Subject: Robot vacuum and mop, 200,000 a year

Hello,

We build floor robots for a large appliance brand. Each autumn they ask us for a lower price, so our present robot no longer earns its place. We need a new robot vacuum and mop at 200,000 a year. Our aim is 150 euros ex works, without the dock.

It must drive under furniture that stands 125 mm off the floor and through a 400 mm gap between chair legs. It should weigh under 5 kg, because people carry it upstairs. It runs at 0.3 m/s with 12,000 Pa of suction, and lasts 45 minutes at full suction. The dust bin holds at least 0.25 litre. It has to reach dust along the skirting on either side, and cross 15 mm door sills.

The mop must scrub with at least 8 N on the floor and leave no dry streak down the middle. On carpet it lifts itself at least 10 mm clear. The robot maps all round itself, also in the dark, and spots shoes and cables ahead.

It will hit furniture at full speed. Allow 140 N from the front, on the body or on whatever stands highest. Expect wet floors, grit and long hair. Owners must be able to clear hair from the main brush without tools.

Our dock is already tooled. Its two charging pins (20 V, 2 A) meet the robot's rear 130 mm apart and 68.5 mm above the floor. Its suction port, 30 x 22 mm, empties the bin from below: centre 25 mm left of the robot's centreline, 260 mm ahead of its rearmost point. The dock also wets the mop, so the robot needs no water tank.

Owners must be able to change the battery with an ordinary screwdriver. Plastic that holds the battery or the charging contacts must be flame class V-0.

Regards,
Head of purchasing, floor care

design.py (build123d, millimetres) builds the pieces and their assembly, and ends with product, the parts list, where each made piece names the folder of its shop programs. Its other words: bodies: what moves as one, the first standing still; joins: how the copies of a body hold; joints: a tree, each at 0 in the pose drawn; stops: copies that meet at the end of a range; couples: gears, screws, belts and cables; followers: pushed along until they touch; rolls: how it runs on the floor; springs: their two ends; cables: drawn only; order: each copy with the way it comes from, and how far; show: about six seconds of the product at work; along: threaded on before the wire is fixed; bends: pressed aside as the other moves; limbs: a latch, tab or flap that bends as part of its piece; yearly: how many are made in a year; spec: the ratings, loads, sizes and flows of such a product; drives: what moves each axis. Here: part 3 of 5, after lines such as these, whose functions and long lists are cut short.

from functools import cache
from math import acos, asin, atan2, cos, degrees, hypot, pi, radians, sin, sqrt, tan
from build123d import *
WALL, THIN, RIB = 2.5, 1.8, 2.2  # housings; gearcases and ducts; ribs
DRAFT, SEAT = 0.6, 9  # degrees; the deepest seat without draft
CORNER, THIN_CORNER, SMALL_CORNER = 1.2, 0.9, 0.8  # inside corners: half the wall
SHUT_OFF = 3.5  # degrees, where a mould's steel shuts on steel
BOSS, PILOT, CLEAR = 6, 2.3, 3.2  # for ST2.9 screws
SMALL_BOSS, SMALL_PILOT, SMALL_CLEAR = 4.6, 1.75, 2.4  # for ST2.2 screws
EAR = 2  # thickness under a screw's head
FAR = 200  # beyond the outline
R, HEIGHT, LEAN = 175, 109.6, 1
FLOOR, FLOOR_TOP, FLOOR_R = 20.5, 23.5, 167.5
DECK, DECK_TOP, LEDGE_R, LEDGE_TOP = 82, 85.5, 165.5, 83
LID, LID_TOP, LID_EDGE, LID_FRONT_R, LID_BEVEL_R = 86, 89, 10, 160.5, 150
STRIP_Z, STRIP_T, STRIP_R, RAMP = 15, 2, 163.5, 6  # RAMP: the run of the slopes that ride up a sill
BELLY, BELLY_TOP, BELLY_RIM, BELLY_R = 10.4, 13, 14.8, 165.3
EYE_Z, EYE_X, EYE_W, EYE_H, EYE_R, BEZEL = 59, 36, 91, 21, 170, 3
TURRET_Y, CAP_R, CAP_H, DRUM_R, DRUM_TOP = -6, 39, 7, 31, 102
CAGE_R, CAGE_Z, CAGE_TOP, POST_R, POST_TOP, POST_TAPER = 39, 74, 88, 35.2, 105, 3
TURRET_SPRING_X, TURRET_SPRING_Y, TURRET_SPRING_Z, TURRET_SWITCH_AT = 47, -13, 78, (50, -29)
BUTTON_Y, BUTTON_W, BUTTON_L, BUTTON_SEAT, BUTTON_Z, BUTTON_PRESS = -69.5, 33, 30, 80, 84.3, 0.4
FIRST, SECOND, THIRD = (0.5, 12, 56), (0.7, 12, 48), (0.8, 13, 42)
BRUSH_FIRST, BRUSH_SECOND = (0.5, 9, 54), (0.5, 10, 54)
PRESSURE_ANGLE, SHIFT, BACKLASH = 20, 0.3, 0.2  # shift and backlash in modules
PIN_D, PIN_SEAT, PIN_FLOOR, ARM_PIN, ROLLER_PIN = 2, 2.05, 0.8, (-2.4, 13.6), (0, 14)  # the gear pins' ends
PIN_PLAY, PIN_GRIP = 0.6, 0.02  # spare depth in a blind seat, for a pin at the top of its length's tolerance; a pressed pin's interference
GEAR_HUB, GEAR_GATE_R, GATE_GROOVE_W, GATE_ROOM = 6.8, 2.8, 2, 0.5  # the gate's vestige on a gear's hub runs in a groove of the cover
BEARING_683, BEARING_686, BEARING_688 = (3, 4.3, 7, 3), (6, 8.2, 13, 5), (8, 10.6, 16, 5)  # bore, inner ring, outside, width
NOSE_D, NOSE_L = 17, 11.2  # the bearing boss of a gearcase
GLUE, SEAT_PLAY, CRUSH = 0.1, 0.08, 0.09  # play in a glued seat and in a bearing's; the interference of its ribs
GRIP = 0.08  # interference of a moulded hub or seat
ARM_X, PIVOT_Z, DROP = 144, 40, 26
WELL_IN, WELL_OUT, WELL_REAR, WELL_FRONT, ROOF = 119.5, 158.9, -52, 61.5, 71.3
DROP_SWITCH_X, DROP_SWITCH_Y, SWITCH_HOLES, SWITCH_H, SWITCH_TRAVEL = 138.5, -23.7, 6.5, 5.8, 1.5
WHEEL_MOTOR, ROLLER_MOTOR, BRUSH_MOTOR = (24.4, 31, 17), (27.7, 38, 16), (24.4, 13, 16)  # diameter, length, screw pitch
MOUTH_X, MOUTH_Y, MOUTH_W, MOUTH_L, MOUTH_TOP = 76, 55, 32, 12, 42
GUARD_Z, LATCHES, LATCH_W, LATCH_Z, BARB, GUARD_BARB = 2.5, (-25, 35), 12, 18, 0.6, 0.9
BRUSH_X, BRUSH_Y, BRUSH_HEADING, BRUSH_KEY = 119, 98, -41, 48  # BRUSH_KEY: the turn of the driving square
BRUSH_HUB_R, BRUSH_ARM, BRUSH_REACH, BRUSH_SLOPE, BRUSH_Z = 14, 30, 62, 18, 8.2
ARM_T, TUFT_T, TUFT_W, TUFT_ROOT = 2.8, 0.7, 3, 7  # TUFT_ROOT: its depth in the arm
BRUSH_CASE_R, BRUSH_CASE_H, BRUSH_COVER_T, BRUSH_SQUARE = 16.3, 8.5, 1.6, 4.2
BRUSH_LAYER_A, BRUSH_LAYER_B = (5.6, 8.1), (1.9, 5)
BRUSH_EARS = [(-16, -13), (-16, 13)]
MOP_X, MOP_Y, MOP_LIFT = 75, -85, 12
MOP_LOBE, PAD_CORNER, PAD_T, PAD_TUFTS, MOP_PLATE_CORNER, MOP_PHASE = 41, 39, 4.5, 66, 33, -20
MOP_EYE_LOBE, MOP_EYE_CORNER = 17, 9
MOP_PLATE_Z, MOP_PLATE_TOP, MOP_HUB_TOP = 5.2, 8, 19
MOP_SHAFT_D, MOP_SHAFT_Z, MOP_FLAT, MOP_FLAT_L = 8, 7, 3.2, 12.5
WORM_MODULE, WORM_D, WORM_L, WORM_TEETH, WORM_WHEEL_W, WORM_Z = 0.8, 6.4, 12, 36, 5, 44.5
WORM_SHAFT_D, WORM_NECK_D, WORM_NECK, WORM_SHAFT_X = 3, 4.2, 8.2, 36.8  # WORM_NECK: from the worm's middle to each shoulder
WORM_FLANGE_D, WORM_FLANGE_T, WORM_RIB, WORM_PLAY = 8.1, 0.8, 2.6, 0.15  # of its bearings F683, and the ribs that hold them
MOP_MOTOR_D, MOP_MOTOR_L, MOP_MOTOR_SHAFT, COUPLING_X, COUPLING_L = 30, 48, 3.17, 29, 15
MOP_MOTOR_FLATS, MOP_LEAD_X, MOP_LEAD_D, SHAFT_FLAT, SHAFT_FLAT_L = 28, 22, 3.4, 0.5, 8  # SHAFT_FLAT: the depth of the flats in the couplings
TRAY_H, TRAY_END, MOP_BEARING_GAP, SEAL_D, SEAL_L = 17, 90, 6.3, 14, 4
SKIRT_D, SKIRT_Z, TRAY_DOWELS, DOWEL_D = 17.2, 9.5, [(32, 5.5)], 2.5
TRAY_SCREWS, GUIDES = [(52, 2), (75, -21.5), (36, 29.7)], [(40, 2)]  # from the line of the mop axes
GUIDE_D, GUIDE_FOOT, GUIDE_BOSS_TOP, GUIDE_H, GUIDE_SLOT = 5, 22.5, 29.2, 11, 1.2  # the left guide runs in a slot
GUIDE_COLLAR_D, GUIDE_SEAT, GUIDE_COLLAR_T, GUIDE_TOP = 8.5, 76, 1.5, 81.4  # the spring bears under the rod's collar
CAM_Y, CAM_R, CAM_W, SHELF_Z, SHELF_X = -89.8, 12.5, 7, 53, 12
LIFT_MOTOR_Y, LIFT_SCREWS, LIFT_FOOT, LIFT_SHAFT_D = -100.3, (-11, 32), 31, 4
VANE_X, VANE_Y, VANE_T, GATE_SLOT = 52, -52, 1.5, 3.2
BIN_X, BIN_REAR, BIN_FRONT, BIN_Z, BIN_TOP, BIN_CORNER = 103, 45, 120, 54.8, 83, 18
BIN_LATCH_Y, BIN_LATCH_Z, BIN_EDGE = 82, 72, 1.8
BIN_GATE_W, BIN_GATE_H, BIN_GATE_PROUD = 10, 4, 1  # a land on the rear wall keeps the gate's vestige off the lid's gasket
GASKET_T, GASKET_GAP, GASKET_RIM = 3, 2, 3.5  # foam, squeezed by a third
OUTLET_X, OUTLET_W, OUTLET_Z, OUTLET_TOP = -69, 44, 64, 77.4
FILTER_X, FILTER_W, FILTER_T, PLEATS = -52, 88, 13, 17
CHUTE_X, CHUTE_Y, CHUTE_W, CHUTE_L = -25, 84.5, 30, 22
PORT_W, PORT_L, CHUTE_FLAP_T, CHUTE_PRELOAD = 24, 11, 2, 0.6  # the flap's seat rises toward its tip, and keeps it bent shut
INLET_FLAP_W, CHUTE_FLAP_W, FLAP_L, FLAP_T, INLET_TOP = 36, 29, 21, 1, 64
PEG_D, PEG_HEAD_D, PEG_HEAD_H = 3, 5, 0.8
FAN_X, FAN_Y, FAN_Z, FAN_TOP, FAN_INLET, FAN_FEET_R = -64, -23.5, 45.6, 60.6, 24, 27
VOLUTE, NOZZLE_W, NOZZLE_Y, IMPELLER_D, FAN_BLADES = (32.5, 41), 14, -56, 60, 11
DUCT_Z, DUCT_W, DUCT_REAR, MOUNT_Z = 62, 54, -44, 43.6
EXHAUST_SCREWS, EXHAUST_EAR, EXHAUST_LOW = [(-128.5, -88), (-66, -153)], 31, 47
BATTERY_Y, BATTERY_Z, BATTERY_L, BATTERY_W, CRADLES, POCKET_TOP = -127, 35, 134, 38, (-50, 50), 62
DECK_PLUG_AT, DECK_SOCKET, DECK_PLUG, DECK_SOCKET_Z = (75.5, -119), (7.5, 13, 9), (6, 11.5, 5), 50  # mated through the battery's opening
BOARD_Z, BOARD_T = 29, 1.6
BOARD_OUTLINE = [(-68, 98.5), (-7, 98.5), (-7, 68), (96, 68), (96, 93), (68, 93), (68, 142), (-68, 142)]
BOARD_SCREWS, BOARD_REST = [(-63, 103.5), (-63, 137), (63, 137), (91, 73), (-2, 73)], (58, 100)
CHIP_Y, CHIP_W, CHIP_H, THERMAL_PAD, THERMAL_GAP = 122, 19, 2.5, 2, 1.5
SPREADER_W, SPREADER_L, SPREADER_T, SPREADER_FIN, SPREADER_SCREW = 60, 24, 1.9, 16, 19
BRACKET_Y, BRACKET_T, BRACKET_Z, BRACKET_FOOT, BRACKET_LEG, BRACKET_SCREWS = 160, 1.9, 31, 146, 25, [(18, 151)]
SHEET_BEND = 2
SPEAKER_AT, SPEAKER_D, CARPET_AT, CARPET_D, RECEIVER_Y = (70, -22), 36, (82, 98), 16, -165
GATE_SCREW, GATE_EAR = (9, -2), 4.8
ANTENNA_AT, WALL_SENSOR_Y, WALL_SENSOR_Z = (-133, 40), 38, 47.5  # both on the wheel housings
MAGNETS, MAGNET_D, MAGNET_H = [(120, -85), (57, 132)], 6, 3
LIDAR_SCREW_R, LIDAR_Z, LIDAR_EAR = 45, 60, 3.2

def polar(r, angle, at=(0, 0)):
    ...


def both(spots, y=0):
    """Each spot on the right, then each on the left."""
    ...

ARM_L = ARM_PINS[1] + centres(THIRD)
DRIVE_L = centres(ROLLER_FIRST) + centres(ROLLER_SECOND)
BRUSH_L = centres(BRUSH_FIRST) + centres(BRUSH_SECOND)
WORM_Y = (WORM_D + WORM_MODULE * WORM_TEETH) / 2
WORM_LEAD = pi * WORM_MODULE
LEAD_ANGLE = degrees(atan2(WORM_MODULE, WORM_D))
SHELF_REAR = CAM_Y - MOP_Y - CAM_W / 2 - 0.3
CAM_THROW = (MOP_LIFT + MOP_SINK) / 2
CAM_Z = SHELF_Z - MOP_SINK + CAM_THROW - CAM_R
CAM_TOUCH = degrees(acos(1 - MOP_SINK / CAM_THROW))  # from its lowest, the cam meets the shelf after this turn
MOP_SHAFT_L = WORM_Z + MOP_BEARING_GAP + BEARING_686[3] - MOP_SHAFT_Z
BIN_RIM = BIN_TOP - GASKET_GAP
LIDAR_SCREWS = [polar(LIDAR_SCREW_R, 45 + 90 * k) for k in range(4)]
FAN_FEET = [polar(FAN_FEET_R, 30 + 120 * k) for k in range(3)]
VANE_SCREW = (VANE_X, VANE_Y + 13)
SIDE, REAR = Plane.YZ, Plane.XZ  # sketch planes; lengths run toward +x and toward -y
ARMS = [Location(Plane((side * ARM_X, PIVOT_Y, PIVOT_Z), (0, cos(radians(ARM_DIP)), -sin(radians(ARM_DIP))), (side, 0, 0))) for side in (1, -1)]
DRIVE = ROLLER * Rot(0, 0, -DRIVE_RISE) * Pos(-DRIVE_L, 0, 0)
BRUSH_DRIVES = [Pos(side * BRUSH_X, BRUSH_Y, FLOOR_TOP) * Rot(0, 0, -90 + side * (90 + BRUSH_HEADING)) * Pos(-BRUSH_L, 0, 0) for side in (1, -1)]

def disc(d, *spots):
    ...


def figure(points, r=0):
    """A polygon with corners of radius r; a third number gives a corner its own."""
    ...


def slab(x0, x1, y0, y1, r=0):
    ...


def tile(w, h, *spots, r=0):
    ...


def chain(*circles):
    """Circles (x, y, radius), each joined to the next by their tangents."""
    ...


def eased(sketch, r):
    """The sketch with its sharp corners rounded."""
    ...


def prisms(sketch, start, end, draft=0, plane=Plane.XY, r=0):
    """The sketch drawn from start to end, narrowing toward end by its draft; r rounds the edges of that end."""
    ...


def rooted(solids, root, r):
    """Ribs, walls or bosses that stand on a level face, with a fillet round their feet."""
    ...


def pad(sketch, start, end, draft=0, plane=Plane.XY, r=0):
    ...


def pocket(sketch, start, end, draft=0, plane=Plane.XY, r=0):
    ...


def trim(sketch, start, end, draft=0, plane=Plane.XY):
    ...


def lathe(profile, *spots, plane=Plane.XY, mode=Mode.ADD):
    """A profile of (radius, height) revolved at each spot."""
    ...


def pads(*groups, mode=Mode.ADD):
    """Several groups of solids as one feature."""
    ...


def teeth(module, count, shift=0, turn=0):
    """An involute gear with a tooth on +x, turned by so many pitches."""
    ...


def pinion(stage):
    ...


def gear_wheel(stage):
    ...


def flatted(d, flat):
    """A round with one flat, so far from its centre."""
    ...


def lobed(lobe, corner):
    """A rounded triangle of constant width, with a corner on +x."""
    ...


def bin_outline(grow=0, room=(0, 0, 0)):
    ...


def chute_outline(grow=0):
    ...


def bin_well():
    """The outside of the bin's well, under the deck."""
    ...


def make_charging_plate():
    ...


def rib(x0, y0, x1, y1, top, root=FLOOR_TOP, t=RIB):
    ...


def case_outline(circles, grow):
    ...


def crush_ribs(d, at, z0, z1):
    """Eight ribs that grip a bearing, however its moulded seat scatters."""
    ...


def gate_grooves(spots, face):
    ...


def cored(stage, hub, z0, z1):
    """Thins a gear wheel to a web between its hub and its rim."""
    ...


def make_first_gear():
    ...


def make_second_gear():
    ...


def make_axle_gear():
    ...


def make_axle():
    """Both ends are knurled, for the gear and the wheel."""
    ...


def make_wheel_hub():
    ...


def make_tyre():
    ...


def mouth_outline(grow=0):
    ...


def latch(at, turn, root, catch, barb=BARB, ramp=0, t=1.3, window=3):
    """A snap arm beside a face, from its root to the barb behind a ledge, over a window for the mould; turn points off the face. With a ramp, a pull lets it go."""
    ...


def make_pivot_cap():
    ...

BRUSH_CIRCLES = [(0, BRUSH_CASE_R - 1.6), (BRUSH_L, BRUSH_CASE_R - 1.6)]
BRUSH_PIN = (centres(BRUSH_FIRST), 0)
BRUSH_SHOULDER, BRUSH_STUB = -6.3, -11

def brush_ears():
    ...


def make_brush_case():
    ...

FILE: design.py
def make_brush_cover():
    with BuildPart() as part:
        top, pitch = BRUSH_CASE_H + BRUSH_COVER_T, BRUSH_MOTOR[2] / 2
        pad(case_outline(BRUSH_CIRCLES, 1.6) + brush_ears(), BRUSH_CASE_H, top)
        pocket(disc(CLEAR, *BRUSH_EARS, (BRUSH_L, 0)) + disc(6.4) + disc(2.2, (0, pitch), (0, -pitch)), BRUSH_CASE_H, top)
        gate_grooves([BRUSH_PIN], BRUSH_CASE_H)
        pad(disc(4.5, BRUSH_PIN), top, top + PIN_PLAY / 2 + PIN_FLOOR)
        pocket(disc(PIN_SEAT, BRUSH_PIN), BRUSH_CASE_H, top + PIN_PLAY / 2)
    return part.part


def make_brush_idler():
    with BuildPart() as part:
        pad(gear_wheel(BRUSH_FIRST), *BRUSH_LAYER_A)
        pad(pinion(BRUSH_SECOND), 1.6, BRUSH_LAYER_A[0])
        pad(disc(GEAR_HUB), BRUSH_LAYER_A[1], BRUSH_CASE_H - 0.1)
        cored(BRUSH_FIRST, GEAR_HUB, 7.2, BRUSH_LAYER_A[1])
        pocket(disc(PIN_D + 0.15), 0, BRUSH_CASE_H)
    return part.part


def make_brush_gear():
    """The output wheel with its journal and the square that drives the brush."""
    with BuildPart() as part:
        pad(gear_wheel(BRUSH_SECOND), *BRUSH_LAYER_B)
        cored(BRUSH_SECOND, 5, 3.7, BRUSH_LAYER_B[1])
        lathe([(0, BRUSH_SHOULDER), (2.89, BRUSH_SHOULDER), (2.97, 1.6), (4, 1.6), (4, 1.9), (1.5, 1.9), (1.5, BRUSH_CASE_H + BRUSH_COVER_T), (0, BRUSH_CASE_H + BRUSH_COVER_T)])
        pad(Rot(0, 0, -BRUSH_KEY) * tile(BRUSH_SQUARE, BRUSH_SQUARE, r=0.5), BRUSH_SHOULDER, BRUSH_STUB, DRAFT)
        pocket(disc(SMALL_PILOT), BRUSH_STUB, BRUSH_LAYER_B[0] + 0.6, DRAFT)
    return part.part


ARM_SLOPE = Pos(BRUSH_HUB_R - 2, 0, BRUSH_Z) * Rot(0, BRUSH_SLOPE, 0)  # the underside of a brush arm
ARM_END = BRUSH_ARM - BRUSH_HUB_R + 2


def make_side_brush():
    """The hub and its two arms; z = 0 on the floor."""
    seat, top = FLOOR_TOP + BRUSH_STUB, FLOOR_TOP + BRUSH_SHOULDER
    with BuildPart() as part:
        lathe([(SMALL_CLEAR / 2, seat - 1.6), (2.5, seat - 1.6), (2.6, BRUSH_Z - 0.2), (BRUSH_HUB_R, BRUSH_Z - 0.2), (BRUSH_HUB_R - 0.2, STRIP_Z - 0.6), (BRUSH_HUB_R - 1.9, STRIP_Z - 0.6),
               (BRUSH_HUB_R - 2, BRUSH_Z + 2), (4.4, BRUSH_Z + 2), (4.2, top), (SMALL_CLEAR / 2, top)])
        pocket(tile(BRUSH_SQUARE + 0.1, BRUSH_SQUARE + 0.1, r=0.5), top, seat, DRAFT)
        for turn in (0, 180):
            pad(figure([(-0.6, -4), (ARM_END, -2.9, 1.5), (ARM_END, 2.9, 1.5), (-0.6, 4)]), 0, ARM_T, 20, Plane(Rot(0, 0, turn) * ARM_SLOPE))
            add(Rot(0, 0, turn) * make_bristles(), mode=Mode.SUBTRACT)
    return part.part


def make_bristles(straight=False):
    """A tuft as it lies, bent on the floor; free it is straight, and its tip hangs 7 lower."""
    low = (ARM_T - TUFT_T) / 2
    at = lambda along, up: tuple((ARM_SLOPE * Pos(along, 0, up)).position)[::2]
    root, knee = ARM_END - TUFT_ROOT, (BRUSH_Z + low * cos(radians(BRUSH_SLOPE))) / sin(radians(BRUSH_SLOPE))
    if straight:
        side = [at(root, low), at(BRUSH_REACH, low), at(BRUSH_REACH, low + TUFT_T), at(root, low + TUFT_T)]
    else:
        x = at(knee, low)[0]
        side = [at(root, low), (x, 0, 40), (BRUSH_REACH + 1, 0), (BRUSH_REACH + 1, TUFT_T), (x + TUFT_T * tan(radians(BRUSH_SLOPE / 2)), TUFT_T, 40 - TUFT_T), at(root, low + TUFT_T)]
    mouth = BRUSH_ARM + 2
    strands = [figure([(mouth, k * 0.5 - 0.5), (BRUSH_REACH - abs(k), k * 2.4 - 0.8), (BRUSH_REACH - abs(k), k * 2.4 + 0.8), (mouth, k * 0.5 + 0.5)]) for k in (-2, -1, 0, 1, 2)]
    with BuildPart() as part:
        pad(figure(side), -10, 10, plane=REAR)
        trim(slab(0, mouth, -TUFT_W / 2, TUFT_W / 2) + strands, -20, 20)
    return part.part


# ================================================================ Mop drive: the origin on the floor between the mops


SEAL_Z = WORM_Z - MOP_BEARING_GAP - BEARING_688[3] - SEAL_L - 0.1


def tray_rooms(grow):
    """Round the worm wheels, the worms and the motor."""
    wheel = WORM_MODULE * (WORM_TEETH / 2 + 1) + 0.7 + grow
    channel = tile(2 * (TRAY_END - 2 + grow), 11.2 + 2 * grow, (0, WORM_Y), r=1.2 + grow)
    motor = tile(MOP_MOTOR_L + 4 + 2 * grow, MOP_MOTOR_D + 1 + 2 * grow, (0, WORM_Y), r=1.2 + grow)
    return disc(2 * wheel, *both([(MOP_X, 0)])), channel, motor


def tray(up):
    """What both halves of the gearbox share; up is 1 for the upper half."""
    z = lambda h: WORM_Z + up * h
    pad(eased(Sketch() + tray_rooms(WALL), CORNER), z(0), z(TRAY_H), DRAFT, r=WALL)
    lugs = [figure([(side * 26, 12), (side * 26, 2), (side * 34, -4, 3), (side * 60, -4, 1), (side * 62, 12)]) for side in (1, -1)]
    pad(lugs[0] + lugs[1:], z(0), z(EAR))
    for x, y in both(TRAY_SCREWS[1:]):
        pad(chain((x, y, 3.2), (x, y - 5 * (1 if y > 0 else -1), 3.2)), z(0), z(EAR if up > 0 else 9), DRAFT)
    for room in tray_rooms(0):
        pocket(room, z(0), z(TRAY_H - THIN), DRAFT, r=THIN_CORNER)
    ribs = both([(MOP_X + way * (WORM_NECK + WORM_PLAY + WORM_FLANGE_T + WORM_RIB / 2), WORM_Y) for way in (1, -1)])
    saddles = tile(WALL, MOP_MOTOR_D + 2.5, *both([(MOP_MOTOR_L / 2 - 6, WORM_Y)])) + tile(WORM_RIB, 13, *ribs)
    add(rooted(prisms(saddles - disc(WORM_MODULE * (WORM_TEETH + 2) + 1.2, *both([(MOP_X, 0)])), z(TRAY_H - THIN), z(0), DRAFT), z(TRAY_H - THIN), THIN_CORNER))
    pocket(Pos(WORM_Y, WORM_Z) * (disc(MOP_MOTOR_D) & tile(MOP_MOTOR_D + 2, MOP_MOTOR_FLATS)), -MOP_MOTOR_L / 2, MOP_MOTOR_L / 2, plane=SIDE)
    pocket(disc(MOP_LEAD_D, (MOP_LEAD_X, WORM_Z)), -WORM_Y - MOP_MOTOR_D / 2, -WORM_Y - MOP_MOTOR_D, plane=REAR)
    for x, _ in ribs:
        pocket(disc(BEARING_683[2], (WORM_Y, WORM_Z)), x - WORM_RIB / 2 - 0.1, x + WORM_RIB / 2 + 0.1, plane=SIDE)
    guide = lambda d: disc(d, GUIDES[0]) + chain(*[(way * GUIDE_SLOT / 2 - GUIDES[0][0], GUIDES[0][1], d / 2) for way in (1, -1)])
    sleeves = prisms(guide(9.2), z(0), z(GUIDE_H), DRAFT)
    pads(sleeves, rooted(sleeves, z(EAR), THIN_CORNER))
    pocket(guide(GUIDE_D + 0.55), z(0), z(GUIDE_H), DRAFT)
    _, _, outside, width = BEARING_686 if up > 0 else BEARING_688
    seat, shoulder, land = (outside + SEAT_PLAY) / 2, MOP_BEARING_GAP + width, outside / 2 - 1.04
    foot = [(land, z(TRAY_H - 1)), (outside / 2 + 3.5, z(TRAY_H - 1)), (outside / 2 + 3.5, z(TRAY_H - THIN)), (outside / 2 + 2.2, z(TRAY_H - THIN), THIN_CORNER)]
    lathe([*foot, (outside / 2 + 2, z(MOP_BEARING_GAP)), (seat + 0.3, z(MOP_BEARING_GAP)), (seat, z(MOP_BEARING_GAP + 0.3)), (seat, z(shoulder)), (land, z(shoulder))], *both([(MOP_X, 0)]))
    for at in both([(MOP_X, 0)]):
        crush_ribs(outside, at, z(shoulder), z(MOP_BEARING_GAP + 0.8))


def make_lower_tray():
    with BuildPart() as part:
        tray(-1)
        pad(disc(BOSS + 0.2, *both(TRAY_SCREWS[:1])), WORM_Z - 1, WORM_Z - 9, DRAFT)
        pocket(disc(PILOT + 0.1, *both(TRAY_SCREWS)), WORM_Z, WORM_Z - 9, DRAFT)
        pocket(disc(MOP_SHAFT_D + 2, *both([(MOP_X, 0)])), WORM_Z - TRAY_H, WORM_Z)
        pocket(disc(SEAL_D - 0.08, *both([(MOP_X, 0)])), SEAL_Z, SEAL_Z + 1)
        r, under = SKIRT_D / 2, WORM_Z - TRAY_H  # a skirt round each mop's hub keeps spray from the hole in the chassis
        foot = [(r - 1.8, under, THIN_CORNER), (r - 3, under), (r - 3, under + 0.5), (r + 1.2, under + 0.5), (r + 1.2, under), (r, under, THIN_CORNER)]
        lathe([*foot, (r - 0.2, SKIRT_Z), (r - 1.6, SKIRT_Z)], *both([(MOP_X, 0)]))
        pocket(disc(DOWEL_D + 0.1, *both(TRAY_DOWELS)), WORM_Z, WORM_Z - EAR)
        pad(slab(VANE_X - VANE_T / 2, VANE_X + VANE_T / 2, WORM_Y + 6.5, VANE_Y - MOP_Y + 2), WORM_Z, WORM_Z - 7, DRAFT)
    return part.part


def make_upper_tray():
    with BuildPart() as part:
        tray(1)
        pocket(disc(CLEAR, *both(TRAY_SCREWS)), WORM_Z, WORM_Z + EAR)
        lathe([(0, WORM_Z), (DOWEL_D / 2, WORM_Z), (DOWEL_D / 2, WORM_Z - EAR), (DOWEL_D / 2 - 0.4, WORM_Z - EAR - 0.6), (0, WORM_Z - EAR - 0.6)], *both(TRAY_DOWELS))
        pad(slab(-SHELF_X, SHELF_X, SHELF_REAR, 1.4, 1), SHELF_Z, SHELF_Z + WALL)  # the cam lifts this shelf
        fillet(part.edges().filter_by(lambda edge: abs(edge.length - 2 * SHELF_X) < 0.01 and edge.center().Y < 0), SMALL_CORNER)
        ribs = [rib(x, SHELF_REAR + 1, x, 1.2, WORM_Z + TRAY_H, SHELF_Z + 2) for x in (-8, 0, 8)]
        add(rooted(ribs, SHELF_Z + WALL, THIN_CORNER))
        pocket(tile(3, 16, *[(x, WORM_Y) for x in range(-12, 13, 6)], r=1.4), WORM_Z + TRAY_H - 2, WORM_Z + TRAY_H)  # the motor's vents
    return part.part


WORM_TIP, WORM_ROOT = WORM_D / 2 + WORM_MODULE, WORM_D / 2 - 1.2 * WORM_MODULE
WORM_GROOVE, SHAFT_CHAMFER = 0.7, 0.4  # the groove at its root
WORM_START, WORM_END = WORM_SHAFT_X - MOP_X, WORM_NECK + BEARING_683[3] + SHAFT_CHAMFER


def worm_profile():
    r, neck, half, edge = WORM_SHAFT_D / 2, WORM_NECK_D / 2, WORM_L / 2, SHAFT_CHAMFER
    ends = [[(0, end), (r - edge, end), (r, end - way * edge), (r, way * WORM_NECK), (neck, way * WORM_NECK), (neck, way * half), (WORM_TIP, way * half)] for way, end in ((-1, WORM_START), (1, WORM_END))]
    return [*ends[0], *ends[1][::-1]]


@cache
def make_worm(hand=1):
    """One start, in one piece with its shaft, whose flat takes the coupling; hand is 1 for a right-hand thread."""
    with BuildPart() as part:
        lathe(worm_profile())
        pocket(slab(WORM_SHAFT_D / 2 - SHAFT_FLAT, WORM_D, -WORM_D, WORM_D), WORM_START, WORM_START + SHAFT_FLAT_L)
        out = WORM_TIP + 0.1
        wide = WORM_GROOVE / 2 + (out - WORM_ROOT) * tan(radians(PRESSURE_ANGLE))
        section = Plane.XZ * figure([(WORM_ROOT, -WORM_GROOVE / 2), (out, -wide), (out, wide), (WORM_ROOT, WORM_GROOVE / 2)]).face()
        turn = Solid.sweep(section, Wire([Edge.make_helix(WORM_LEAD, WORM_LEAD, WORM_D / 2, lefthand=hand < 0)]), is_frenet=True)
        for k in range(-4, 3):
            add(Pos(0, 0, (k + 0.25) * WORM_LEAD) * Rot(0, 0, hand * 90) * turn, mode=Mode.SUBTRACT)
    return part.part


def make_flanged_ring():
    """The outer ring of a worm's bearing; its flange takes the thrust to a rib of the trays."""
    with BuildPart() as part:
        pad(disc(BEARING_683[2]), 0, BEARING_683[3])
        pad(disc(WORM_FLANGE_D), 0, WORM_FLANGE_T)
        pocket(disc(BEARING_683[1] + 0.4), 0, BEARING_683[3])
    return part.part


def worm_wheel_body(rim, hand):
    """Keyed on the shaft's flat; the mops are in phase when the hole in each wheel faces its worm."""
    half, hub = WORM_WHEEL_W / 2, MOP_BEARING_GAP - 0.4
    side = [(0, hub), (6.2, hub), (6.3, 1.2), (11.4, 1.2), (11.5, half), (rim, half)]
    lathe([*side, *[(r, -z) for r, z in side[::-1]]])
    pad(disc(10.4), -hub, -MOP_BEARING_GAP)
    pocket(flatted(MOP_SHAFT_D - GRIP, MOP_FLAT - GRIP / 2), -MOP_BEARING_GAP, hub)
    lathe([(0, -MOP_BEARING_GAP), (MOP_SHAFT_D / 2 + 0.3, -MOP_BEARING_GAP), (MOP_FLAT - 0.2, 1.1 - MOP_BEARING_GAP), (0, 1.1 - MOP_BEARING_GAP)], mode=Mode.SUBTRACT)
    pocket(disc(2, polar(9, 90 - hand * MOP_PHASE)), -half, half)


def worm_wheel_blank(hand):
    with BuildPart() as part:
        worm_wheel_body(WORM_MODULE * (WORM_TEETH / 2 + 1), hand)
    return part.part


@cache
def make_worm_wheel(hand=1):
    half = WORM_WHEEL_W / 2
    twist = hand * degrees(half * tan(radians(LEAD_ANGLE)) / (WORM_MODULE * WORM_TEETH / 2))
    with BuildPart() as part:
        outline = teeth(WORM_MODULE, WORM_TEETH).wire()
        add(Solid.make_loft([Pos(0, 0, way * half) * Rot(0, 0, way * twist) * outline for way in (-1, 1)], ruled=True))
        pocket(disc(24), -half, half)
        worm_wheel_body(12.5, hand)
    return part.part


def make_coupling():
    """A flexible block on the flats of the motor's shaft and of a worm's."""
    with BuildPart() as part:
        step = WORM_SHAFT_X - COUPLING_X
        lathe([(0, 0), (3.8, 0), (4, COUPLING_L), (0, COUPLING_L)])
        for d, end in ((MOP_MOTOR_SHAFT, 0), (WORM_SHAFT_D, COUPLING_L)):
            pocket(flatted(d - 0.1, d / 2 - SHAFT_FLAT - 0.05), end, step)
    return part.part


def flatted_shaft(d, length, flat, *spans):
    with BuildPart() as part:
        pad(disc(d), 0, length)
        chamfer(part.edges().filter_by(GeomType.CIRCLE), SHAFT_CHAMFER)
        for start, end in spans:
            pocket(slab(flat, d, -d, d), start, end)
    return part.part


MOP_JOURNAL = MOP_SHAFT_L - BEARING_686[3]
MOP_FLATS = [(0, MOP_FLAT_L), (MOP_JOURNAL - 2 * MOP_BEARING_GAP + 0.3, MOP_JOURNAL)]


def mop_shaft_profile():
    r, top, edge = MOP_SHAFT_D / 2, BEARING_686[0] / 2, SHAFT_CHAMFER
    return [(0, 0), (r - edge, 0), (r, edge), (r, MOP_JOURNAL - edge), (r - edge, MOP_JOURNAL), (top, MOP_JOURNAL), (top, MOP_SHAFT_L - edge), (top - edge, MOP_SHAFT_L), (0, MOP_SHAFT_L)]


def make_mop_shaft():
    """Two flats in line key the plate to the worm wheel; the upper bearing sits on its shoulder."""
    with BuildPart() as part:
        lathe(mop_shaft_profile())
        for start, end in MOP_FLATS:
            pocket(slab(MOP_FLAT, MOP_SHAFT_D, -MOP_SHAFT_D, MOP_SHAFT_D), start, end)
    return part.part


def guide_rod_profile():
    r, collar, over = GUIDE_D / 2, GUIDE_COLLAR_D / 2, GUIDE_SEAT + GUIDE_COLLAR_T
    return [(0, GUIDE_FOOT), (r - 0.5, GUIDE_FOOT), (r, GUIDE_FOOT + 0.5), (r, GUIDE_SEAT), (collar, GUIDE_SEAT), (collar, over), (r, over), (r, GUIDE_TOP - 1.5), (r - 1, GUIDE_TOP), (0, GUIDE_TOP)]


def make_guide_rod():
    """Its knurled foot is pressed into the chassis, so that its collar keeps spring and gearbox in; its tip finds a seat in the deck."""
    with BuildPart() as part:
        lathe(guide_rod_profile())
    return part.part


def make_lift_cam():
    """An eccentric on the gearmotor's flatted shaft."""
    with BuildPart() as part:
        centre = (0, CAM_THROW)
        pad(disc(2 * CAM_R, centre), 0, CAM_W)
        pocket(eased(disc(2 * CAM_R - 4, centre) - disc(LIFT_SHAFT_D + 4), CORNER), CAM_W, 2, DRAFT, r=THIN_CORNER)
        pocket(Rot(0, 0, -90) * flatted(LIFT_SHAFT_D - GRIP, LIFT_SHAFT_D / 2 - SHAFT_FLAT), 0, CAM_W)
    return part.part


# ================================================================ Mops


def make_mop_plate():
    with BuildPart() as part:
        pad(lobed(MOP_LOBE, MOP_PLATE_CORNER), MOP_PLATE_Z, MOP_PLATE_TOP, 20)
        pad(lobed(MOP_EYE_LOBE, MOP_EYE_CORNER), MOP_PLATE_Z, 2, 2)
        pocket(lobed(MOP_EYE_LOBE, MOP_EYE_CORNER - 2), MOP_PLATE_TOP, MOP_SHAFT_Z - MAGNET_H, 2)
        add([rib(*polar(5.5, 60 * k), *polar(MOP_EYE_LOBE + MOP_EYE_CORNER - 1.5 - 4.5 * (k % 2), 60 * k), MOP_PLATE_TOP, MOP_SHAFT_Z - MAGNET_H) for k in range(6)])
        pad(disc(12.6), MOP_SHAFT_Z - MAGNET_H, MOP_HUB_TOP, 1)
        pocket(flatted(MOP_SHAFT_D + 0.1, MOP_FLAT + 0.05), MOP_HUB_TOP, MOP_SHAFT_Z)
        pocket(disc(MAGNET_D + 2 * GLUE), MOP_SHAFT_Z, MOP_SHAFT_Z - MAGNET_H, 1)
        lathe([(0, MOP_HUB_TOP), (4.6, MOP_HUB_TOP), (4, MOP_HUB_TOP - 0.6), (0, MOP_HUB_TOP - 0.6)], mode=Mode.SUBTRACT)
    return part.part


def pad_fringe():
    """The corners of the pad's tufted edge, each with its radius."""
    edge, points = lobed(MOP_LOBE, PAD_CORNER).wire(), []
    for k in range(2 * PAD_TUFTS):
        at, way = edge @ (k / 2 / PAD_TUFTS), edge % (k / 2 / PAD_TUFTS)
        outward = Vector(way.Y, -way.X) * (1 if way.Y * at.X > way.X * at.Y else -1)
        p = at + outward * (-4 if k % 2 else 0.9)
        points.append((p.X, p.Y, 0.8 if k % 2 else 1.8))
    return points


def make_mop_pad():
    with BuildPart() as part:
        pad(figure(pad_fringe()) - lobed(MOP_EYE_LOBE, MOP_EYE_CORNER + 0.5), 0, PAD_T)
    return part.part


def make_hook_and_loop():
    with BuildPart() as part:
        pad(lobed(MOP_LOBE, MOP_PLATE_CORNER - 1) - lobed(MOP_EYE_LOBE, MOP_EYE_CORNER + 3), PAD_T, MOP_PLATE_Z)
    return part.part


# ================================================================ Bin and air path

INLET_FLAP_AT, CHUTE_FLAP_AT = (MOUTH_X, MOUTH_Y + 3.4), (CHUTE_X, CHUTE_Y)
BIN_FLOOR = BIN_Z + WALL
FILTER_Y = BIN_REAR + WALL + GASKET_GAP


def flap_pegs(width, at=(0, 0)):
    return [(at[0] + side * (width / 2 - 5.5), at[1] + FLAP_L / 2 - 4.5) for side in (1, -1)]


def bin_outlet():
    return slab(OUTLET_X - OUTLET_W / 2, OUTLET_X + OUTLET_W / 2, OUTLET_Z, OUTLET_TOP, 2)

def make_bin(staked=True):
    """Its pegs are moulded plain, and staked hot over the flaps."""
    with BuildPart() as part:
        pad(bin_outline(), BIN_RIM, BIN_Z, 1, r=BIN_EDGE)
        pad(tile(BIN_GATE_W, 2 * BIN_GATE_PROUD, (0, BIN_REAR)), BIN_RIM, BIN_RIM - BIN_GATE_H, DRAFT)
        pad(tile(2 * BIN_X + 1.6, LATCH_W, (0, BIN_LATCH_Y)), BIN_RIM, BIN_LATCH_Z, DRAFT)
        pocket(bin_outline(-WALL), BIN_RIM, BIN_FLOOR, DRAFT, r=CORNER)
        add(rooted(prisms(mouth_outline(1.4), BIN_FLOOR, INLET_TOP, 1), BIN_FLOOR, THIN_CORNER))
        add([rib(x, MOUTH_Y + 6.5, x, y + 2.2, INLET_TOP, BIN_FLOOR, 3.6) for x, y in flap_pegs(INLET_FLAP_W, INLET_FLAP_AT)])
        pocket(mouth_outline(-0.4), BIN_Z, INLET_TOP, 1)
        tip = CHUTE_Y - FLAP_L / 2
        seat = figure([(tip + 0.5, BIN_Z + 1), (tip + 0.6, BIN_Z - CHUTE_PRELOAD), (tip + PORT_L + 2.8, BIN_Z), (tip + PORT_L + 2.8, BIN_Z + 1)])
        pad(seat, CHUTE_X - CHUTE_FLAP_W / 2 + 0.5, CHUTE_X + CHUTE_FLAP_W / 2 - 0.5, plane=SIDE)
        pocket(tile(PORT_W, PORT_L, (CHUTE_X, tip + PORT_L / 2 + 2.4), r=2), BIN_Z - CHUTE_PRELOAD, BIN_FLOOR, DRAFT)
        head_d, head_h = (PEG_HEAD_D, PEG_HEAD_H) if staked else (PEG_D, PEG_HEAD_H * (PEG_HEAD_D / PEG_D) ** 2)
        for pegs, root, way, t in ((flap_pegs(INLET_FLAP_W, INLET_FLAP_AT), INLET_TOP, 1, FLAP_T), (flap_pegs(CHUTE_FLAP_W, CHUTE_FLAP_AT), BIN_Z, -1, CHUTE_FLAP_T)):
            pad(disc(PEG_D, *pegs), root, root + way * t)
            pad(disc(head_d, *pegs), root + way * t, root + way * (t + head_h))
        for side in (1, -1):
            x, y = FILTER_X + side * (FILTER_W / 2 + 0.9), FILTER_Y + FILTER_T + 0.7  # the filter wedges into these guides
            add([rib(x, BIN_REAR + 1.5, x, y + 0.8, BIN_TOP - 3, BIN_FLOOR, 2), rib(x, y, x - side * 4, y, BIN_TOP - 3, BIN_FLOOR, THIN)])
        pocket(bin_outlet(), -BIN_REAR + 1, -FILTER_Y, plane=REAR)
    return part.part


LID_FRAME_Y = FILTER_Y + FILTER_T + 1.9


def lid_frame(inset):
    return bin_outline(-WALL - 0.6 - inset) - slab(-FAR, FAR, 0, LID_FRAME_Y + inset)


BIN_LATCHES = [((side * (BIN_X + 0.8), BIN_LATCH_Y), 90 - side * 90, BIN_TOP, BIN_LATCH_Z, BARB, 0) for side in (1, -1)]


def make_bin_lid():
    """A deep frame locates it, and keeps it flat on its gasket between the two latches."""
    with BuildPart() as part:
        pad(bin_outline() + tile(2 * BIN_X + 6.4, LATCH_W + 4, (0, BIN_LATCH_Y), r=2), BIN_TOP, BIN_TOP + WALL)
        pad(lid_frame(0), BIN_TOP, BIN_TOP - 12, DRAFT)
        rear = slab(WALL + 2 - BIN_X, BIN_X - WALL - 2, LID_FRAME_Y, LID_FRAME_Y + THIN)  # beside the gasket, the frame's foot stays square
        add(rooted(prisms(rear, BIN_TOP, BIN_TOP - 3, DRAFT), BIN_TOP, THIN_CORNER))
        pocket(eased(lid_frame(THIN), CORNER), BIN_TOP - 12, BIN_TOP, DRAFT, r=THIN_CORNER)
        for arm in BIN_LATCHES:
            latch(*arm)
        wells = [(20, 80), (20, 102)]  # finger wells, with the handle between them
        add(rooted(prisms(tile(44, 18, *wells, r=7), BIN_TOP, BIN_TOP - 10, 3, r=WALL), BIN_TOP, THIN_CORNER))
        pocket(tile(40.4, 14.4, *wells, r=5.2), BIN_TOP + WALL, BIN_TOP - 8, 3, r=THIN_CORNER)
    return part.part


def make_flap(width, t=FLAP_T):
    """The fan's air lifts the inlet's; the dock's suction draws the chute's down."""
    with BuildPart() as part:
        pad(tile(width, FLAP_L, r=2) - disc(PEG_D, *flap_pegs(width)), 0, t)
    return part.part


def make_chute_gasket():
    """Under the bin, round its flap; the chute's rim squeezes it."""
    with BuildPart() as part:
        pad(chute_outline(GASKET_T) - chute_outline(), 0, GASKET_T)
    return part.part


def make_lid_gasket():
    with BuildPart() as part:
        pad(bin_outline(0.1) - bin_outline(0.1 - GASKET_T), 0, GASKET_T)
    return part.part


def make_bin_gasket():
    """One on each side of the bin's outlet: toward the well, and behind the filter."""
    with BuildPart() as part:
        w, h = OUTLET_W + 2, OUTLET_TOP - OUTLET_Z
        pad(tile(w + 2 * GASKET_RIM, h + 2 * GASKET_RIM, r=3) - tile(w, h, r=1), 0, GASKET_T)
    return part.part


def duct_body(inset, front):
    """Its walls lean for the mould's shut-off across the open end."""
    left, right, rear = OUTLET_X - DUCT_W / 2 + inset, OUTLET_X + DUCT_W / 2 - inset, DUCT_REAR + inset
    plan = figure([(right, front), (left, front), (left, rear, 14 - inset), (right, rear, 14 - inset)])
    return prisms(plan, DECK, DUCT_Z + inset, SHUT_OFF, r=CORNER if inset else 2)[0]


def make_fan_duct():
    """A tray welded under the deck, from the bin's outlet to the fan's eye."""
    with BuildPart() as part:
        add(duct_body(0, BIN_FRONT - 40))
        add(duct_body(2, BIN_FRONT - 40), mode=Mode.SUBTRACT)
        add(rooted([bin_well()], DECK, CORNER), mode=Mode.SUBTRACT)
        pad(tile(OUTLET_W + 1.6, 4, (OUTLET_X, BIN_REAR - 3.8)), DUCT_Z, DUCT_Z + 2)
        pocket(disc(FAN_INLET, (FAN_X, FAN_Y)), DUCT_Z, DUCT_Z + 2)
    return part.part


FAN_GASKET_D, FAN_GASKET_T = 34, 2


def make_fan_gasket():
    with BuildPart() as part:
        pad(disc(FAN_GASKET_D) - disc(FAN_INLET), 0, FAN_GASKET_T)
    return part.part


def exhaust_plan():
    left, right = FAN_X - VOLUTE[1], FAN_X - VOLUTE[1] + NOZZLE_W
    return figure([(right, -35), (right, -66), (-94.5, -75), (-94.5, -111), (-72, -119), (-72, -190), (-124, -190), (-124, -80), (left, -60), (left, -35)], 2 * WALL)


def exhaust_roof(inset):
    return figure([(-30, 0), (-30, FAN_TOP - inset), (-70, FAN_TOP - inset, 20), (-150, EXHAUST_LOW - inset, 20), (-FAR, EXHAUST_LOW - inset), (-FAR, 0)])


def exhaust_body(inset):
    """The duct widens from the fan's nozzle to the grille, and its roof falls."""
    with BuildPart() as part:
        pad(offset(exhaust_plan(), -inset, mode=Mode.PRIVATE) if inset else exhaust_plan(), FLOOR_TOP, FAN_TOP + 1, DRAFT)
        trim(exhaust_roof(inset), -FAR, 0, plane=SIDE)
        eaves = part.faces().filter_by(lambda face: abs(face.normal_at().Z) < 0.1).edges().filter_by(lambda edge: edge.bounding_box().min.Z > FLOOR_TOP + 1)
        fillet(eaves, THIN_CORNER + THIN - inset)
    return part.part


def exhaust_ends():
    """The walls' ends are split along a leaning line, for the mould's shut-off; each side of it is drafted toward its own half."""
    ends, split = disc(2 * R - 9) & slab(-FAR, FAR, -FAR, NOZZLE_Y), exhaust_split()
    return (prisms(ends, FLOOR_TOP, FAN_TOP + 1, DRAFT)[0] - split) + (prisms(ends, FAN_TOP + 1, FLOOR_TOP, DRAFT)[0] & split)


def exhaust_split():
    with BuildPart() as part:
        pad(exhaust_plan(), FLOOR_TOP, FAN_TOP, SHUT_OFF)
        trim(exhaust_roof(THIN), -FAR, 0, plane=SIDE)
    return part.part


def make_exhaust_duct():
    with BuildPart() as part:
        add(exhaust_body(0))
        for x, y in EXHAUST_SCREWS:
            pad(chain((x, y, 3.5), (x + (6 if x < FAN_X - VOLUTE[1] else -6), y, 3.5)), EXHAUST_EAR, EXHAUST_EAR + EAR)
        add(exhaust_body(THIN), mode=Mode.SUBTRACT)
        add(exhaust_ends(), mode=Mode.INTERSECT)
        pocket(disc(CLEAR, *EXHAUST_SCREWS), EXHAUST_EAR, EXHAUST_EAR + EAR)
    return part.part


MUFFLER, MUFFLER_T = [(-97.5, -76), (-97.5, -113), (-88, -124), (-101, -132), (-121, -101), (-121, -82), (-112, -72)], 6


def make_muffler():
    with BuildPart() as part:
        pad(figure(MUFFLER, 2), 0, MUFFLER_T)
    return part.part


BATTERY_PAD = (110, 24, 3)


def make_battery_pad():
    with BuildPart() as part:
        pad(tile(*BATTERY_PAD[:2], r=3), 0, BATTERY_PAD[2])
    return part.part


# ================================================================ Board and sheet metal

BOARD_HOLES = [(CLEAR, BOARD_SCREWS), (BOSS + 1, both([(SPREADER_SCREW, CHIP_Y)]))]


def make_main_board():
    with BuildPart() as part:
        pad(figure(BOARD_OUTLINE, 2), 0, BOARD_T)
        for d, spots in BOARD_HOLES:
            pocket(disc(d, *spots), 0, BOARD_T)
    return part.part


def make_heat_spreader():
    with BuildPart() as part:
        x, t = SPREADER_W / 2, SPREADER_T
        side = [(x, 0, SHEET_BEND + t), (x, SPREADER_FIN), (x - t, SPREADER_FIN), (x - t, t, SHEET_BEND)]
        pad(figure([*side, *[(-p[0], *p[1:]) for p in side[::-1]]]), -SPREADER_L / 2, SPREADER_L / 2, plane=REAR)
        pocket(disc(CLEAR, *both([(SPREADER_SCREW, 0)])), 0, t)
    return part.part


BRACKET_X, BRACKET_H, BRACKET_HOLE = 48, 24, 7
BRACKET_SLOT, BRACKET_SLOT_R = (10, 5.5), 1  # behind each camera: passes the six-pole JST GH plug of its lead


def make_camera_bracket():
    """One stiff bar carries both cameras, so that they keep their aim."""
    with BuildPart() as part:
        t, low, top = BRACKET_T, EYE_Z - BRACKET_H / 2, EYE_Z + BRACKET_H / 2
        pad(figure([(BRACKET_FOOT, BRACKET_Z), (BRACKET_Y, BRACKET_Z, SHEET_BEND + t), (BRACKET_Y, top), (BRACKET_Y - t, top), (BRACKET_Y - t, BRACKET_Z + t, SHEET_BEND), (BRACKET_FOOT, BRACKET_Z + t)]), -BRACKET_X, BRACKET_X, plane=SIDE)
        side = [(BRACKET_LEG, 0), (BRACKET_LEG, low, 2), (BRACKET_X, low, 2), (BRACKET_X, top, 2)]
        trim(figure([*side, *[(-p[0], *p[1:]) for p in side[::-1]]]), -100, -FAR, plane=REAR)
        pocket(disc(BRACKET_HOLE, (0, EYE_Z)) + tile(*BRACKET_SLOT, *both([(EYE_X, EYE_Z)]), r=BRACKET_SLOT_R), -BRACKET_Y + 2, -BRACKET_Y, plane=REAR)
        pocket(disc(CLEAR, *both(BRACKET_SCREWS)), BRACKET_Z, BRACKET_Z + t)
    return part.part


def make_spring(spring, length):
    with BuildPart() as part:
        pad(disc(spring[1]) - disc(spring[1] - 2 * spring[0]), 0, length)
    return part.part


# ================================================================ Bought parts


def make_screw(d, length, head, high, point):
    """A pan head screw with a cross recess."""
    with BuildPart() as part:
        tip = [(0.1 * d, -length), (d / 2, 0.8 * d - length)] if point else [(0.38 * d, -length), (d / 2, 0.12 * d - length)]
        lathe([(0, -length), *tip, (d / 2, 0), (head / 2, 0), (head / 2, 0.55 * high), (0.33 * head, high), (0, high)])
        pocket(tile(head / 2, head / 9) + tile(head / 9, head / 2), high, high / 2)
    return part.part


def make_round(d, length, bore=0, edge=0):
    """A pin, bush, washer, seal or magnet, standing on z = 0."""
    with BuildPart() as part:
        pad(disc(d), 0, length)
        if edge:
            chamfer(part.edges().filter_by(GeomType.CIRCLE), edge)
        if bore:
            pocket(disc(bore), 0, length)
    return part.part


def make_inner_ring(bearing):
    return make_round(bearing[1], bearing[3], bearing[0])


def make_outer_ring(bearing):
    return make_round(bearing[2], bearing[3], bearing[1] + 0.4, 0.3)


def make_motor(motor, boss, thread, encoder=0):
    """A brushed motor's can, its front face on z = 0."""
    d, length, pitch = motor
    with BuildPart() as part:
        lathe([(0, 1.5), (boss / 2, 1.5), (boss / 2, 0), (d / 2, 0, 0.8), (d / 2, -length, 0.5), (4, -length), (4, -length - 2), (0, -length - 2)])
        if encoder:
            pad(disc(d - 1), -length - 2, -length - 3.2)
            pad(disc(14), -length - 3.2, -length - encoder)
        pocket(disc(thread, (0, pitch / 2), (0, -pitch / 2)), 0, -4)
        pocket(disc(2.4), 1.5, -length + 2)
    return part.part


def make_motor_shaft(motor, stage, z0, z1):
    """The motor's shaft, sold with its brass pinion."""
    with BuildPart() as part:
        pad(disc(2.3), 2.1 - motor[1], z0)
        pad(pinion(stage), z0, z1)
    return part.part


def make_mop_motor():
    with BuildPart() as part:
        half = MOP_MOTOR_L / 2
        side = [(MOP_MOTOR_SHAFT / 2 + 0.04, half + 1.8), (5, half + 1.8), (5, half), (MOP_MOTOR_D / 2, half, 1)]
        lathe([*side, *[(p[0], -p[1], *p[2:]) for p in side[::-1]]])
        trim(tile(MOP_MOTOR_FLATS, MOP_MOTOR_D + 2), -MOP_MOTOR_L, MOP_MOTOR_L)
    return part.part


def make_mop_motor_shaft():
    length = 2 * WORM_SHAFT_X - 2
    return flatted_shaft(MOP_MOTOR_SHAFT, length, MOP_MOTOR_SHAFT / 2 - SHAFT_FLAT, (0, SHAFT_FLAT_L), (length - SHAFT_FLAT_L, length))


def make_lift_motor():
    """A worm gearmotor on its foot, with the output along y."""
    with BuildPart() as part:
        low = LIFT_FOOT + EAR
        pad(slab(LIFT_SCREWS[0] - 4, LIFT_SCREWS[1] + 4, -5, 5, 2) - disc(CLEAR, *[(x, 0) for x in LIFT_SCREWS]), LIFT_FOOT, low)
        pad(slab(-6, 12, -6, 6, 1), low, low + 16)
        pad(disc(12, (0, low + 5.5)) & slab(-5, 5, low, 60), 12, 27, plane=SIDE)
        pocket(disc(LIFT_SHAFT_D + 0.1, (0, CAM_Z)), -6, 4, plane=REAR)
    return part.part


def make_lift_shaft():
    with BuildPart() as part:
        shoulder = CAM_Y - CAM_W / 2 - LIFT_MOTOR_Y + 3.9
        pad(disc(LIFT_SHAFT_D), 0, shoulder)
        pad(Rot(0, 0, -90) * flatted(LIFT_SHAFT_D, LIFT_SHAFT_D / 2 - SHAFT_FLAT), shoulder, shoulder + CAM_W)
    return part.part


def volute(inset):
    small, large = VOLUTE
    spiral = [polar(small + (large - small) * k / 8 - inset, 180 + 45 * k) for k in range(9)]
    with BuildSketch() as sketch:
        with BuildLine():
            for k in range(0, 8, 2):
                ThreePointArc(*spiral[k : k + 3])
            Line(spiral[8], spiral[0])
        make_face()
    return sketch.sketch + slab(inset - large, NOZZLE_W - large - inset, NOZZLE_Y - FAN_Y - inset, 0)


def make_fan():
    with BuildPart() as part:
        pad(volute(0), FAN_Z, FAN_TOP)
        pad(disc(38), FAN_Z, FAN_Z - 15, 2)
        pad(disc(3.1, *FAN_FEET), FAN_Z, MOUNT_Z - 4)
        pocket(volute(1.4), FAN_Z + 1.4, FAN_TOP - 1.4)
        pocket(disc(FAN_INLET), FAN_TOP - 2, FAN_TOP)
        pocket(disc(4.1), FAN_Z - 12, FAN_Z + 2)
    return part.part


def make_impeller():
    with BuildPart() as part:
        pad(disc(4), FAN_Z - 11.9, FAN_Z + 6)
        pad(disc(IMPELLER_D), FAN_Z + 2.4, FAN_Z + 3.6)
        blade = chain((*polar(FAN_INLET / 2 + 1, 0), 0.5), (*polar(IMPELLER_D / 2 - 1, -45), 0.5)).face()
        pad(Sketch([Rot(0, 0, 360 * k / FAN_BLADES) * blade for k in range(FAN_BLADES)]), FAN_Z + 3.6, FAN_TOP - 3.4)
        pad(disc(IMPELLER_D) - disc(FAN_INLET), FAN_TOP - 3.4, FAN_TOP - 2.4)
    return part.part


def make_fan_mount():
    with BuildPart() as part:
        lathe([(1.5, -5), (3.05, -5), (3.05, 0), (4.5, 0), (4.5, FAN_Z - MOUNT_Z), (1.5, FAN_Z - MOUNT_Z)])
    return part.part


def make_lidar_base():
    with BuildPart() as part:
        pad(chain((0, 0, 35), (48, 0, 13)), LIDAR_Z + 2, CAGE_Z)
        pad(disc(24.4, (48, 0)), LIDAR_Z + 2, LIDAR_Z - 11)
        for x, y in LIDAR_SCREWS:
            pad(chain((x * 0.7, y * 0.7, 5), (x, y, 3.5)), CAGE_Z - LIDAR_EAR, CAGE_Z)
        pocket(disc(8, *LIDAR_SCREWS), LIDAR_Z, CAGE_Z - LIDAR_EAR)
        pocket(disc(CLEAR, *LIDAR_SCREWS), CAGE_Z - LIDAR_EAR, CAGE_Z)
        pocket(disc(20.1), CAGE_Z, LIDAR_Z + 5)
    return part.part


def make_lidar_drum():
    with BuildPart() as part:
        lathe([(0, LIDAR_Z + 5.1), (10, LIDAR_Z + 5.1), (10, CAGE_Z + 1), (DRUM_R, CAGE_Z + 1), (DRUM_R, DRUM_TOP, 1), (0, DRUM_TOP)])
        pocket(disc(9, (14, 95)) + tile(16, 10, (-13, 95), r=4), -19, -40, plane=REAR)
    return part.part


def make_battery():
    """Eight 18650 cells and their protection board in a wrap."""
    with BuildPart() as part:
        cell = BATTERY_W / 2
        pad(disc(cell, *[(y * cell / 2, z * cell) for y in (1, -1) for z in (0.5, 1.5)]) + slab(0.6 - cell, cell - 0.6, cell / 2, 1.5 * cell) + slab(-cell / 2, cell / 2, 0, BATTERY_W), -BATTERY_L / 2, BATTERY_L / 2, plane=SIDE)
    return part.part


def make_filter():
    """A tapered frame with a pleated medium, and a plenum behind it."""
    high = BIN_TOP - BIN_FLOOR
    with BuildPart() as part:
        pad(slab(-FILTER_W / 2, FILTER_W / 2, 0, FILTER_T), high, 0, DRAFT)
        pocket(slab(2 - FILTER_W / 2, FILTER_W / 2 - 2, 1, FILTER_T), 1.5, high - 1.5)
        pocket(tile(OUTLET_W, 2, (OUTLET_X - FILTER_X, 0)), OUTLET_Z - BIN_FLOOR, OUTLET_TOP - BIN_FLOOR)
        folds = [((FILTER_W - 3) * (k / (2 * PLEATS) - 0.5), 4 + (k % 2) * (FILTER_T - 6)) for k in range(2 * PLEATS + 1)]
        pad(figure([*folds, *[(x, y + 1.4) for x, y in folds[::-1]]]), 1, high - 1)
    return part.part


def make_block(w, length, h, r=0.5):
    """A small sensor, pad or chip, standing on z = 0."""
    with BuildPart() as part:
        pad(tile(w, length, r=r), 0, h)
    return part.part


def make_camera():
    with BuildPart() as part:
        pad(tile(14, 14, r=3), 0, 3.5)
        lathe([(0, 3), (5.7, 3), (5.7, 9.6), (4, 10.4), (3.2, 10.4), (3.2, 9.8), (2, 10.3), (0, 10.5)])
    return part.part


def make_bumper_gate():
    with BuildPart() as part:
        pad(slab(-5.5, 5.5, -6, 5) - slab(-GATE_SLOT / 2, GATE_SLOT / 2, -1, 5) - disc(2.1, (-3.5, -4)), 0, 8)
        pad(chain((5, GATE_SCREW[1], 2.6), (*GATE_SCREW, 2.6)) - disc(SMALL_CLEAR, GATE_SCREW), GATE_EAR, GATE_EAR + 1.6)
    return part.part


def make_lift_gate():
    """Two light gates above one another, for the two ends of the lift."""
    with BuildPart() as part:
        foot = VANE_SCREW[1] - VANE_Y
        pad(slab(-5, 5, 4, foot + 4, 1) - disc(CLEAR, (0, foot)), LIFT_FOOT, LIFT_FOOT + EAR)
        pad(slab(-5, 5, 4, 6), LIFT_FOOT, WORM_Z + MOP_LIFT + 1)
        for z in (WORM_Z - 8, WORM_Z + MOP_LIFT - 3):
            pad(slab(-5, 5, -3, 4) - slab(-GATE_SLOT / 2, GATE_SLOT / 2, -3, 3), z, z + 4)
    return part.part


def make_drop_switch():
    """A detector switch, its plunger toward the rear."""
    with BuildPart() as part:
        pad(tile(12.8, 6.5) - disc(2.1, (SWITCH_HOLES / 2, 1.5), (-SWITCH_HOLES / 2, 1.5)), 0, SWITCH_H)
        pocket(slab(-2, 2, -2.5, SWITCH_TRAVEL - 1.5), 1, 4.8)
        pocket(slab(-1.1, 1.1, -4, -2), 1.8, 4)
    return part.part


def make_drop_plunger():
    with BuildPart() as part:
        pad(slab(-1.9, 1.9, -2.5, -1.5), 1.1, 4.7)
        pad(slab(-1, 1, -5.5, -2.5), 1.9, 3.9)
    return part.part


def make_key_switch():
    with BuildPart() as part:
        pad(tile(26, 20, r=1), 0, 1)
        pad(tile(12, 12, r=0.5), 1, 3.8)
        pocket(disc(7.1), 3.4, 1.6 - BUTTON_PRESS)
        pocket(disc(3.6), 3.4, 3.8)
    return part.part


def make_key_plunger():
    with BuildPart() as part:
        pad(disc(7), 1.6, 3.4)
        pad(disc(3.5), 3.4, LID_TOP - 1.6 - BUTTON_SEAT)
    return part.part


def make_deck_socket():
    with BuildPart() as part:
        pad(tile(*DECK_SOCKET[:2], r=0.5), 0, DECK_SOCKET[2])
        pocket(tile(DECK_PLUG[0] - 1, DECK_PLUG[1] - 1), DECK_SOCKET[2], DECK_SOCKET[2] - DECK_PLUG[2])
    return part.part


def make_deck_plug():
    """Its nose is a tight fit in the socket."""
    with BuildPart() as part:
        pad(tile(*DECK_PLUG[:2], r=0.5), 0, DECK_PLUG[2])
        pad(tile(DECK_PLUG[0] - 0.96, DECK_PLUG[1] - 0.96), 0, 0.5 - DECK_PLUG[2])
    return part.part


def make_speaker():
    with BuildPart() as part:
        r = SPEAKER_D / 2
        lathe([(r - 2, 0), (r, 0), (r, 4), (11, 7), (11, 14), (0, 14), (0, 3), (6, 4)])
    return part.part


# ================================================================ Assembly

SIDES = (1, -1)
FLIP, ALONG_X, FORWARD = Rot(180, 0, 0), Rot(0, 90, 0), Rot(-90, 0, 0)
AXLES = [arm * Pos(ARM_L, 0, 0) for arm in ARMS]
OUTPUT = DRIVE * Pos(DRIVE_L, 0, 0)
NOSE_BEARINGS = (THIN - BEARING_686[3], -NOSE_L)
MOP_DRIVE = Pos(0, MOP_Y, 0)
WORM_AXIS = Pos(0, MOP_Y + WORM_Y, WORM_Z)
WORM_ENDS = [WORM_AXIS * Rot(0, side * 90, 0) * Rot(0, 0, -90) for side in SIDES]
WORMS = [end * Pos(0, 0, MOP_X) for end in WORM_ENDS]
WORM_BEARINGS = [worm * turn * Pos(0, 0, WORM_NECK) for worm in WORMS for turn in (FLIP, Location())]
CAM_TURN = FORWARD * Rot(0, 0, CAM_TOUCH)
MOPS = [Pos(side * MOP_X, MOP_Y, 0) * Rot(0, 0, side * MOP_PHASE) for side in SIDES]
LOWER_BEARINGS, UPPER_BEARINGS = ([at * Pos(0, 0, z) for at in MOPS] for z in (WORM_Z - MOP_BEARING_GAP - BEARING_688[3], WORM_Z + MOP_BEARING_GAP))
SEATS_686 = [*[at * Pos(0, 0, z) for at in (*AXLES, OUTPUT) for z in NOSE_BEARINGS], *UPPER_BEARINGS]
BRUSH_AXES = [drive * Pos(BRUSH_L, 0, 0) for drive in BRUSH_DRIVES]
BRUSHES = [axis * Pos(0, 0, -FLOOR_TOP) * Rot(0, 0, quarter - BRUSH_KEY) for axis, quarter in zip(BRUSH_AXES, (90, 0))]
BRUSH_TOP = BRUSH_CASE_H + BRUSH_COVER_T
FAN, TURRET = Pos(FAN_X, FAN_Y, 0), Pos(0, TURRET_Y, 0)
WALL_SENSOR = Pos(WELL_OUT + WALL, WALL_SENSOR_Y, PIVOT_Z) * Rot(0, 90 - DRAFT, 0) * Pos(PIVOT_Z - WALL_SENSOR_Z, 0, 0)
TURRET_SWITCH = Pos(*TURRET_SWITCH_AT, DECK) * FLIP

if __name__ == "__main__":
    screw, lidar_screw = (make_screw(2.9, length, 5.5, 2.4, True) for length in (9.5, 13))
    small_screw, brush_screw = (make_screw(2.2, length, 4.2, 1.8, True) for length in (6.5, 9.5))
    motor_screw, small_motor_screw = make_screw(2.5, 5, 5, 2.1, False), make_screw(2, 4, 4, 1.6, False)
    inner_686, outer_686, inner_688, outer_688 = (ring(size) for size in (BEARING_686, BEARING_688) for ring in (make_inner_ring, make_outer_ring))
    gear_pin, magnet = make_round(PIN_D, ARM_PIN[1] - ARM_PIN[0], edge=0.2), make_round(MAGNET_D, MAGNET_H, edge=0.2)
    first_gear, second_gear, axle_gear, axle, hub, tyre = make_first_gear(), make_second_gear(), make_axle_gear(), make_axle(), make_wheel_hub(), make_tyre()
    wheel_motor, wheel_pinion = make_motor(WHEEL_MOTOR, 7.8, 2.5, 7), make_motor_shaft(WHEEL_MOTOR, FIRST, 2.2, 5.2)
    drop_switch, drop_plunger = make_drop_switch(), make_drop_plunger()
    brush_case, brush_cover, brush_idler, brush_gear, brush, bristles = make_brush_case(), make_brush_cover(), make_brush_idler(), make_brush_gear(), make_side_brush(), make_bristles()
    brush_motor, brush_pinion = make_motor(BRUSH_MOTOR, 6.2, 2), make_motor_shaft(BRUSH_MOTOR, BRUSH_FIRST, 1.9, 4.3)
    mop_shaft, mop_plate, mop_pad, fastener, coupling, guide_rod = make_mop_shaft(), make_mop_plate(), make_mop_pad(), make_hook_and_loop(), make_coupling(), make_guide_rod()
    plate, pivot_cap, bin_gasket, fan_mount, camera, bumper_gate, cliff_sensor = make_charging_plate(), make_pivot_cap(), make_bin_gasket(), make_fan_mount(), make_camera(), make_bumper_gate(), make_block(14, 7, FLOOR - BELLY_TOP, 2)
